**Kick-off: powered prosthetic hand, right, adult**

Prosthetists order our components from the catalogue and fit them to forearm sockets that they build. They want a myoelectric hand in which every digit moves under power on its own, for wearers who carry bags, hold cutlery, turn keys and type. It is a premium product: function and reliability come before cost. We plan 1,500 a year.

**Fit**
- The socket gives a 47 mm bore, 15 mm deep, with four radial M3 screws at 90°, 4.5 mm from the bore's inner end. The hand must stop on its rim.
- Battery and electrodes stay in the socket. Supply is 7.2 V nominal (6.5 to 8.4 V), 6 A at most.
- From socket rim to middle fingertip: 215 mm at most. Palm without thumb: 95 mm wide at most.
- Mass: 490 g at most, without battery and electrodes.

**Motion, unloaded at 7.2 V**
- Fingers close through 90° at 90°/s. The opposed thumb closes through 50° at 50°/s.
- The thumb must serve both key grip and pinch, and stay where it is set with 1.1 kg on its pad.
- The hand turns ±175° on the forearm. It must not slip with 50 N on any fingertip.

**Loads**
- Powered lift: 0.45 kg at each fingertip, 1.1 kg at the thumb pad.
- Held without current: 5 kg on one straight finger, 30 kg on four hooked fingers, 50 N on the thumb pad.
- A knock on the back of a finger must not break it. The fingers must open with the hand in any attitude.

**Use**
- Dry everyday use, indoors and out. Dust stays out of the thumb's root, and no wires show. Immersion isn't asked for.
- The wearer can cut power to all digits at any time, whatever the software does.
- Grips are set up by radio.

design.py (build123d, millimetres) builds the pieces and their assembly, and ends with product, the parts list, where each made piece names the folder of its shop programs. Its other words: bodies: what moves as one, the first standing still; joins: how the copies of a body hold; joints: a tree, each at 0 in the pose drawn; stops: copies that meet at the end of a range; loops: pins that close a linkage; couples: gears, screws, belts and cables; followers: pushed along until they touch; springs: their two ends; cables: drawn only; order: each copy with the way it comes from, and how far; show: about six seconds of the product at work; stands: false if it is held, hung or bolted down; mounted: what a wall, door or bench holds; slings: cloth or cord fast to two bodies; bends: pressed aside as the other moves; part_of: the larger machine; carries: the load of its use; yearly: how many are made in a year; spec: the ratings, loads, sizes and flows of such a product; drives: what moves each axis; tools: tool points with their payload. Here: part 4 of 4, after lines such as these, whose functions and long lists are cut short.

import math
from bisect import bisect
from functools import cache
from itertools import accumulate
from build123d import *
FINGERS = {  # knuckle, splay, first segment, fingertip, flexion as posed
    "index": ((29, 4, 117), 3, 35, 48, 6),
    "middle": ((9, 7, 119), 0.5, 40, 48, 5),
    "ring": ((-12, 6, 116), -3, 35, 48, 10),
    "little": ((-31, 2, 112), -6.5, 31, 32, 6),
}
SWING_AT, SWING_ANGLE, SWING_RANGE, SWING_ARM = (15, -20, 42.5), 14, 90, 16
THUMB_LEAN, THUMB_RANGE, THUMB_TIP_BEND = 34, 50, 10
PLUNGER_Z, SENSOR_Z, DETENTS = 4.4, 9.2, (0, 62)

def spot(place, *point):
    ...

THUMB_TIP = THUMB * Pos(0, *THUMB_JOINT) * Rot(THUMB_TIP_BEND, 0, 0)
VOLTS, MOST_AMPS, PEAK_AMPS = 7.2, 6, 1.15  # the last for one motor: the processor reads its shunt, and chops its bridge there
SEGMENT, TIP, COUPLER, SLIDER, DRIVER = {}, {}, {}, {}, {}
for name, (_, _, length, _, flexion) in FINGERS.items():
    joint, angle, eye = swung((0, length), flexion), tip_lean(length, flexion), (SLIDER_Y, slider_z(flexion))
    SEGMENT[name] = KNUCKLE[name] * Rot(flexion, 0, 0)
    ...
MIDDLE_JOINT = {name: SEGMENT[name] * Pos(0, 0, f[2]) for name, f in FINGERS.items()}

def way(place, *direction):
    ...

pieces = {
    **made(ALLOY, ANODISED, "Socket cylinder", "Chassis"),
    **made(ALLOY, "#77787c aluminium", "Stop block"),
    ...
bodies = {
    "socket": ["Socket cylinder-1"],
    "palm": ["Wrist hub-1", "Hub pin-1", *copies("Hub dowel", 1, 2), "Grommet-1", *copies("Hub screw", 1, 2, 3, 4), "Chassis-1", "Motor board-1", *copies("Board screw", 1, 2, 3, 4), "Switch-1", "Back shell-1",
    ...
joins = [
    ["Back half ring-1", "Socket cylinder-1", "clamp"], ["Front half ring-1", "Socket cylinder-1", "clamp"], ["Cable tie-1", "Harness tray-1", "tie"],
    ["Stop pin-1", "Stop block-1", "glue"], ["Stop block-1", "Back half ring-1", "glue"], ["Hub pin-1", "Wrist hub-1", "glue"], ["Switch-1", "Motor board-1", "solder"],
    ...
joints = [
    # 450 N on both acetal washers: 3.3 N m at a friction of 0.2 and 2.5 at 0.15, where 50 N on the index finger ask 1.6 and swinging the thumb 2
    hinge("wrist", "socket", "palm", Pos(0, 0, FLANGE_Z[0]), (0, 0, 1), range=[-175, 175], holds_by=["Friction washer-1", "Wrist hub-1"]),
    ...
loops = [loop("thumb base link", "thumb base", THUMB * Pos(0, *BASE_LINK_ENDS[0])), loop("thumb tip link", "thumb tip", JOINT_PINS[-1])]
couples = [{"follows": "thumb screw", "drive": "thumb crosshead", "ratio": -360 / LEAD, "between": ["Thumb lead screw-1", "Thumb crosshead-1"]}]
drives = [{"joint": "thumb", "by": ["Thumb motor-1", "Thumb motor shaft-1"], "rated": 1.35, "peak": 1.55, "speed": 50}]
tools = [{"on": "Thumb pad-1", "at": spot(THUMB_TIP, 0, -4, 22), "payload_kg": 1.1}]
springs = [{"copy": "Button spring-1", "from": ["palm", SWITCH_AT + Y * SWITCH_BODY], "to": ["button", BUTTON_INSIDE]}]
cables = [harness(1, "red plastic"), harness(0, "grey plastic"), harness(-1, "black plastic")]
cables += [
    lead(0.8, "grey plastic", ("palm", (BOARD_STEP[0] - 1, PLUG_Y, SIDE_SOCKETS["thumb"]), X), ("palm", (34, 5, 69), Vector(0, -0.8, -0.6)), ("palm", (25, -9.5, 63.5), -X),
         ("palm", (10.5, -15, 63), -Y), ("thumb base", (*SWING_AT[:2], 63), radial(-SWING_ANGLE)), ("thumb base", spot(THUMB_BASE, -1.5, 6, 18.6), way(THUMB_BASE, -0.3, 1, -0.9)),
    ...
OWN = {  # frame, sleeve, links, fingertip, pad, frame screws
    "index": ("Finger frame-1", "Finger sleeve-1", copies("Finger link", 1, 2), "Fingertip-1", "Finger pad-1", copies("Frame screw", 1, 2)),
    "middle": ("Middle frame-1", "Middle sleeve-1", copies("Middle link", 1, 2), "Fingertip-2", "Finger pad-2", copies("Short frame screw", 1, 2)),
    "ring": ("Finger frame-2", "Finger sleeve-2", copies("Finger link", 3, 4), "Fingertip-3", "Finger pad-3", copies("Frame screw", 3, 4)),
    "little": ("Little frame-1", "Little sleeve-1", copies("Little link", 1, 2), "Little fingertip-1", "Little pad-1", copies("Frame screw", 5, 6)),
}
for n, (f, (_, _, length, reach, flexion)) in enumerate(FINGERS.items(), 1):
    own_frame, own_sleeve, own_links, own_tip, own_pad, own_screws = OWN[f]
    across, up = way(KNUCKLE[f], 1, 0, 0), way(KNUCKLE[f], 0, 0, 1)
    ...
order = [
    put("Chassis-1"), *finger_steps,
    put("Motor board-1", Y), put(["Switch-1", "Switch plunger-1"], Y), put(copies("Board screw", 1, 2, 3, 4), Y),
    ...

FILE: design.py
product = {
    "name": "Myoelectric bionic hand, right",
    "yearly": 1500,
    "part_of": "forearm prosthesis",
    "stands": False,
    "mounted": ["Socket cylinder-1"],
    "pieces": pieces, "bodies": bodies, "joins": joins, "joints": joints, "loops": loops, "couples": couples,
    "springs": springs, "drives": drives, "tools": tools, "cables": cables, "order": order,
    "bends": [[f"Nut clip-{n}", f"Slider-{n}"] for n in range(1, len(FINGERS) + 1)],
    "followers": [{"joint": "switch", "between": ["Switch plunger-1", "Button-1"], "toward": -1}],
    "stops": [*({"joint": "wrist", "at": end, "between": ["Hub pin-1", "Stop pin-1"]} for end in (-175, 175)),
              *({"joint": "thumb swing", "at": end, "between": ["Thumb base-1", "Thumb bracket-1"]} for end in (0, SWING_RANGE))],
    "slings": [["Glove-1", "palm", "thumb"]],
    "show": [
        {"move": {"thumb swing": DETENTS[1], "thumb": THUMB_LEAN - THUMB_RANGE}, "seconds": 1},
        {"move": {"thumb": 4, "index": 39.5, "middle": 44, "ring": 70, "little": 76}, "seconds": 1},
        {"move": {"thumb": 0, "index": 0, "middle": 0, "ring": 0, "little": 0, "wrist": 40}, "seconds": 1},
        {"move": {"thumb swing": 0, "middle": 74, "ring": 70, "little": 76}, "seconds": 1},
        {"move": {"index": 50, "thumb": 17}, "seconds": 1},
        {"move": {"thumb": 0, "index": 0, "middle": 0, "ring": 0, "little": 0, "wrist": 0}, "seconds": 1.2},
    ],
    "carries": [{"on": [own[0] for own in OWN.values()], "newtons": 300, "way": [0, 0, 1]}],
    "spec": {"grams": 490, "size": [None, None, 207], "volts": VOLTS, "watts": VOLTS * MOST_AMPS, "mates": [["Socket cylinder-1", "M3"]],
             "loads": [{"on": "Fingertip-1", "newtons": 50, "way": way(TIP["index"], 0, 1, 0), "at": spot(TIP["index"], 0, 0, FINGERS["index"][3] - 6)},  # 5 kg on a straight finger's pad
                       {"on": "Middle frame-1", "newtons": 75, "way": way(SEGMENT["middle"], 0, 1, 0), "at": MIDDLE_JOINT["middle"].position},  # a quarter of the 30 kg, in the crook of a finger
                       {"on": "Thumb tip-1", "newtons": 50, "way": way(THUMB_TIP, 0, 1, 0), "at": spot(THUMB_TIP, 0, 4, 22)}]},
}
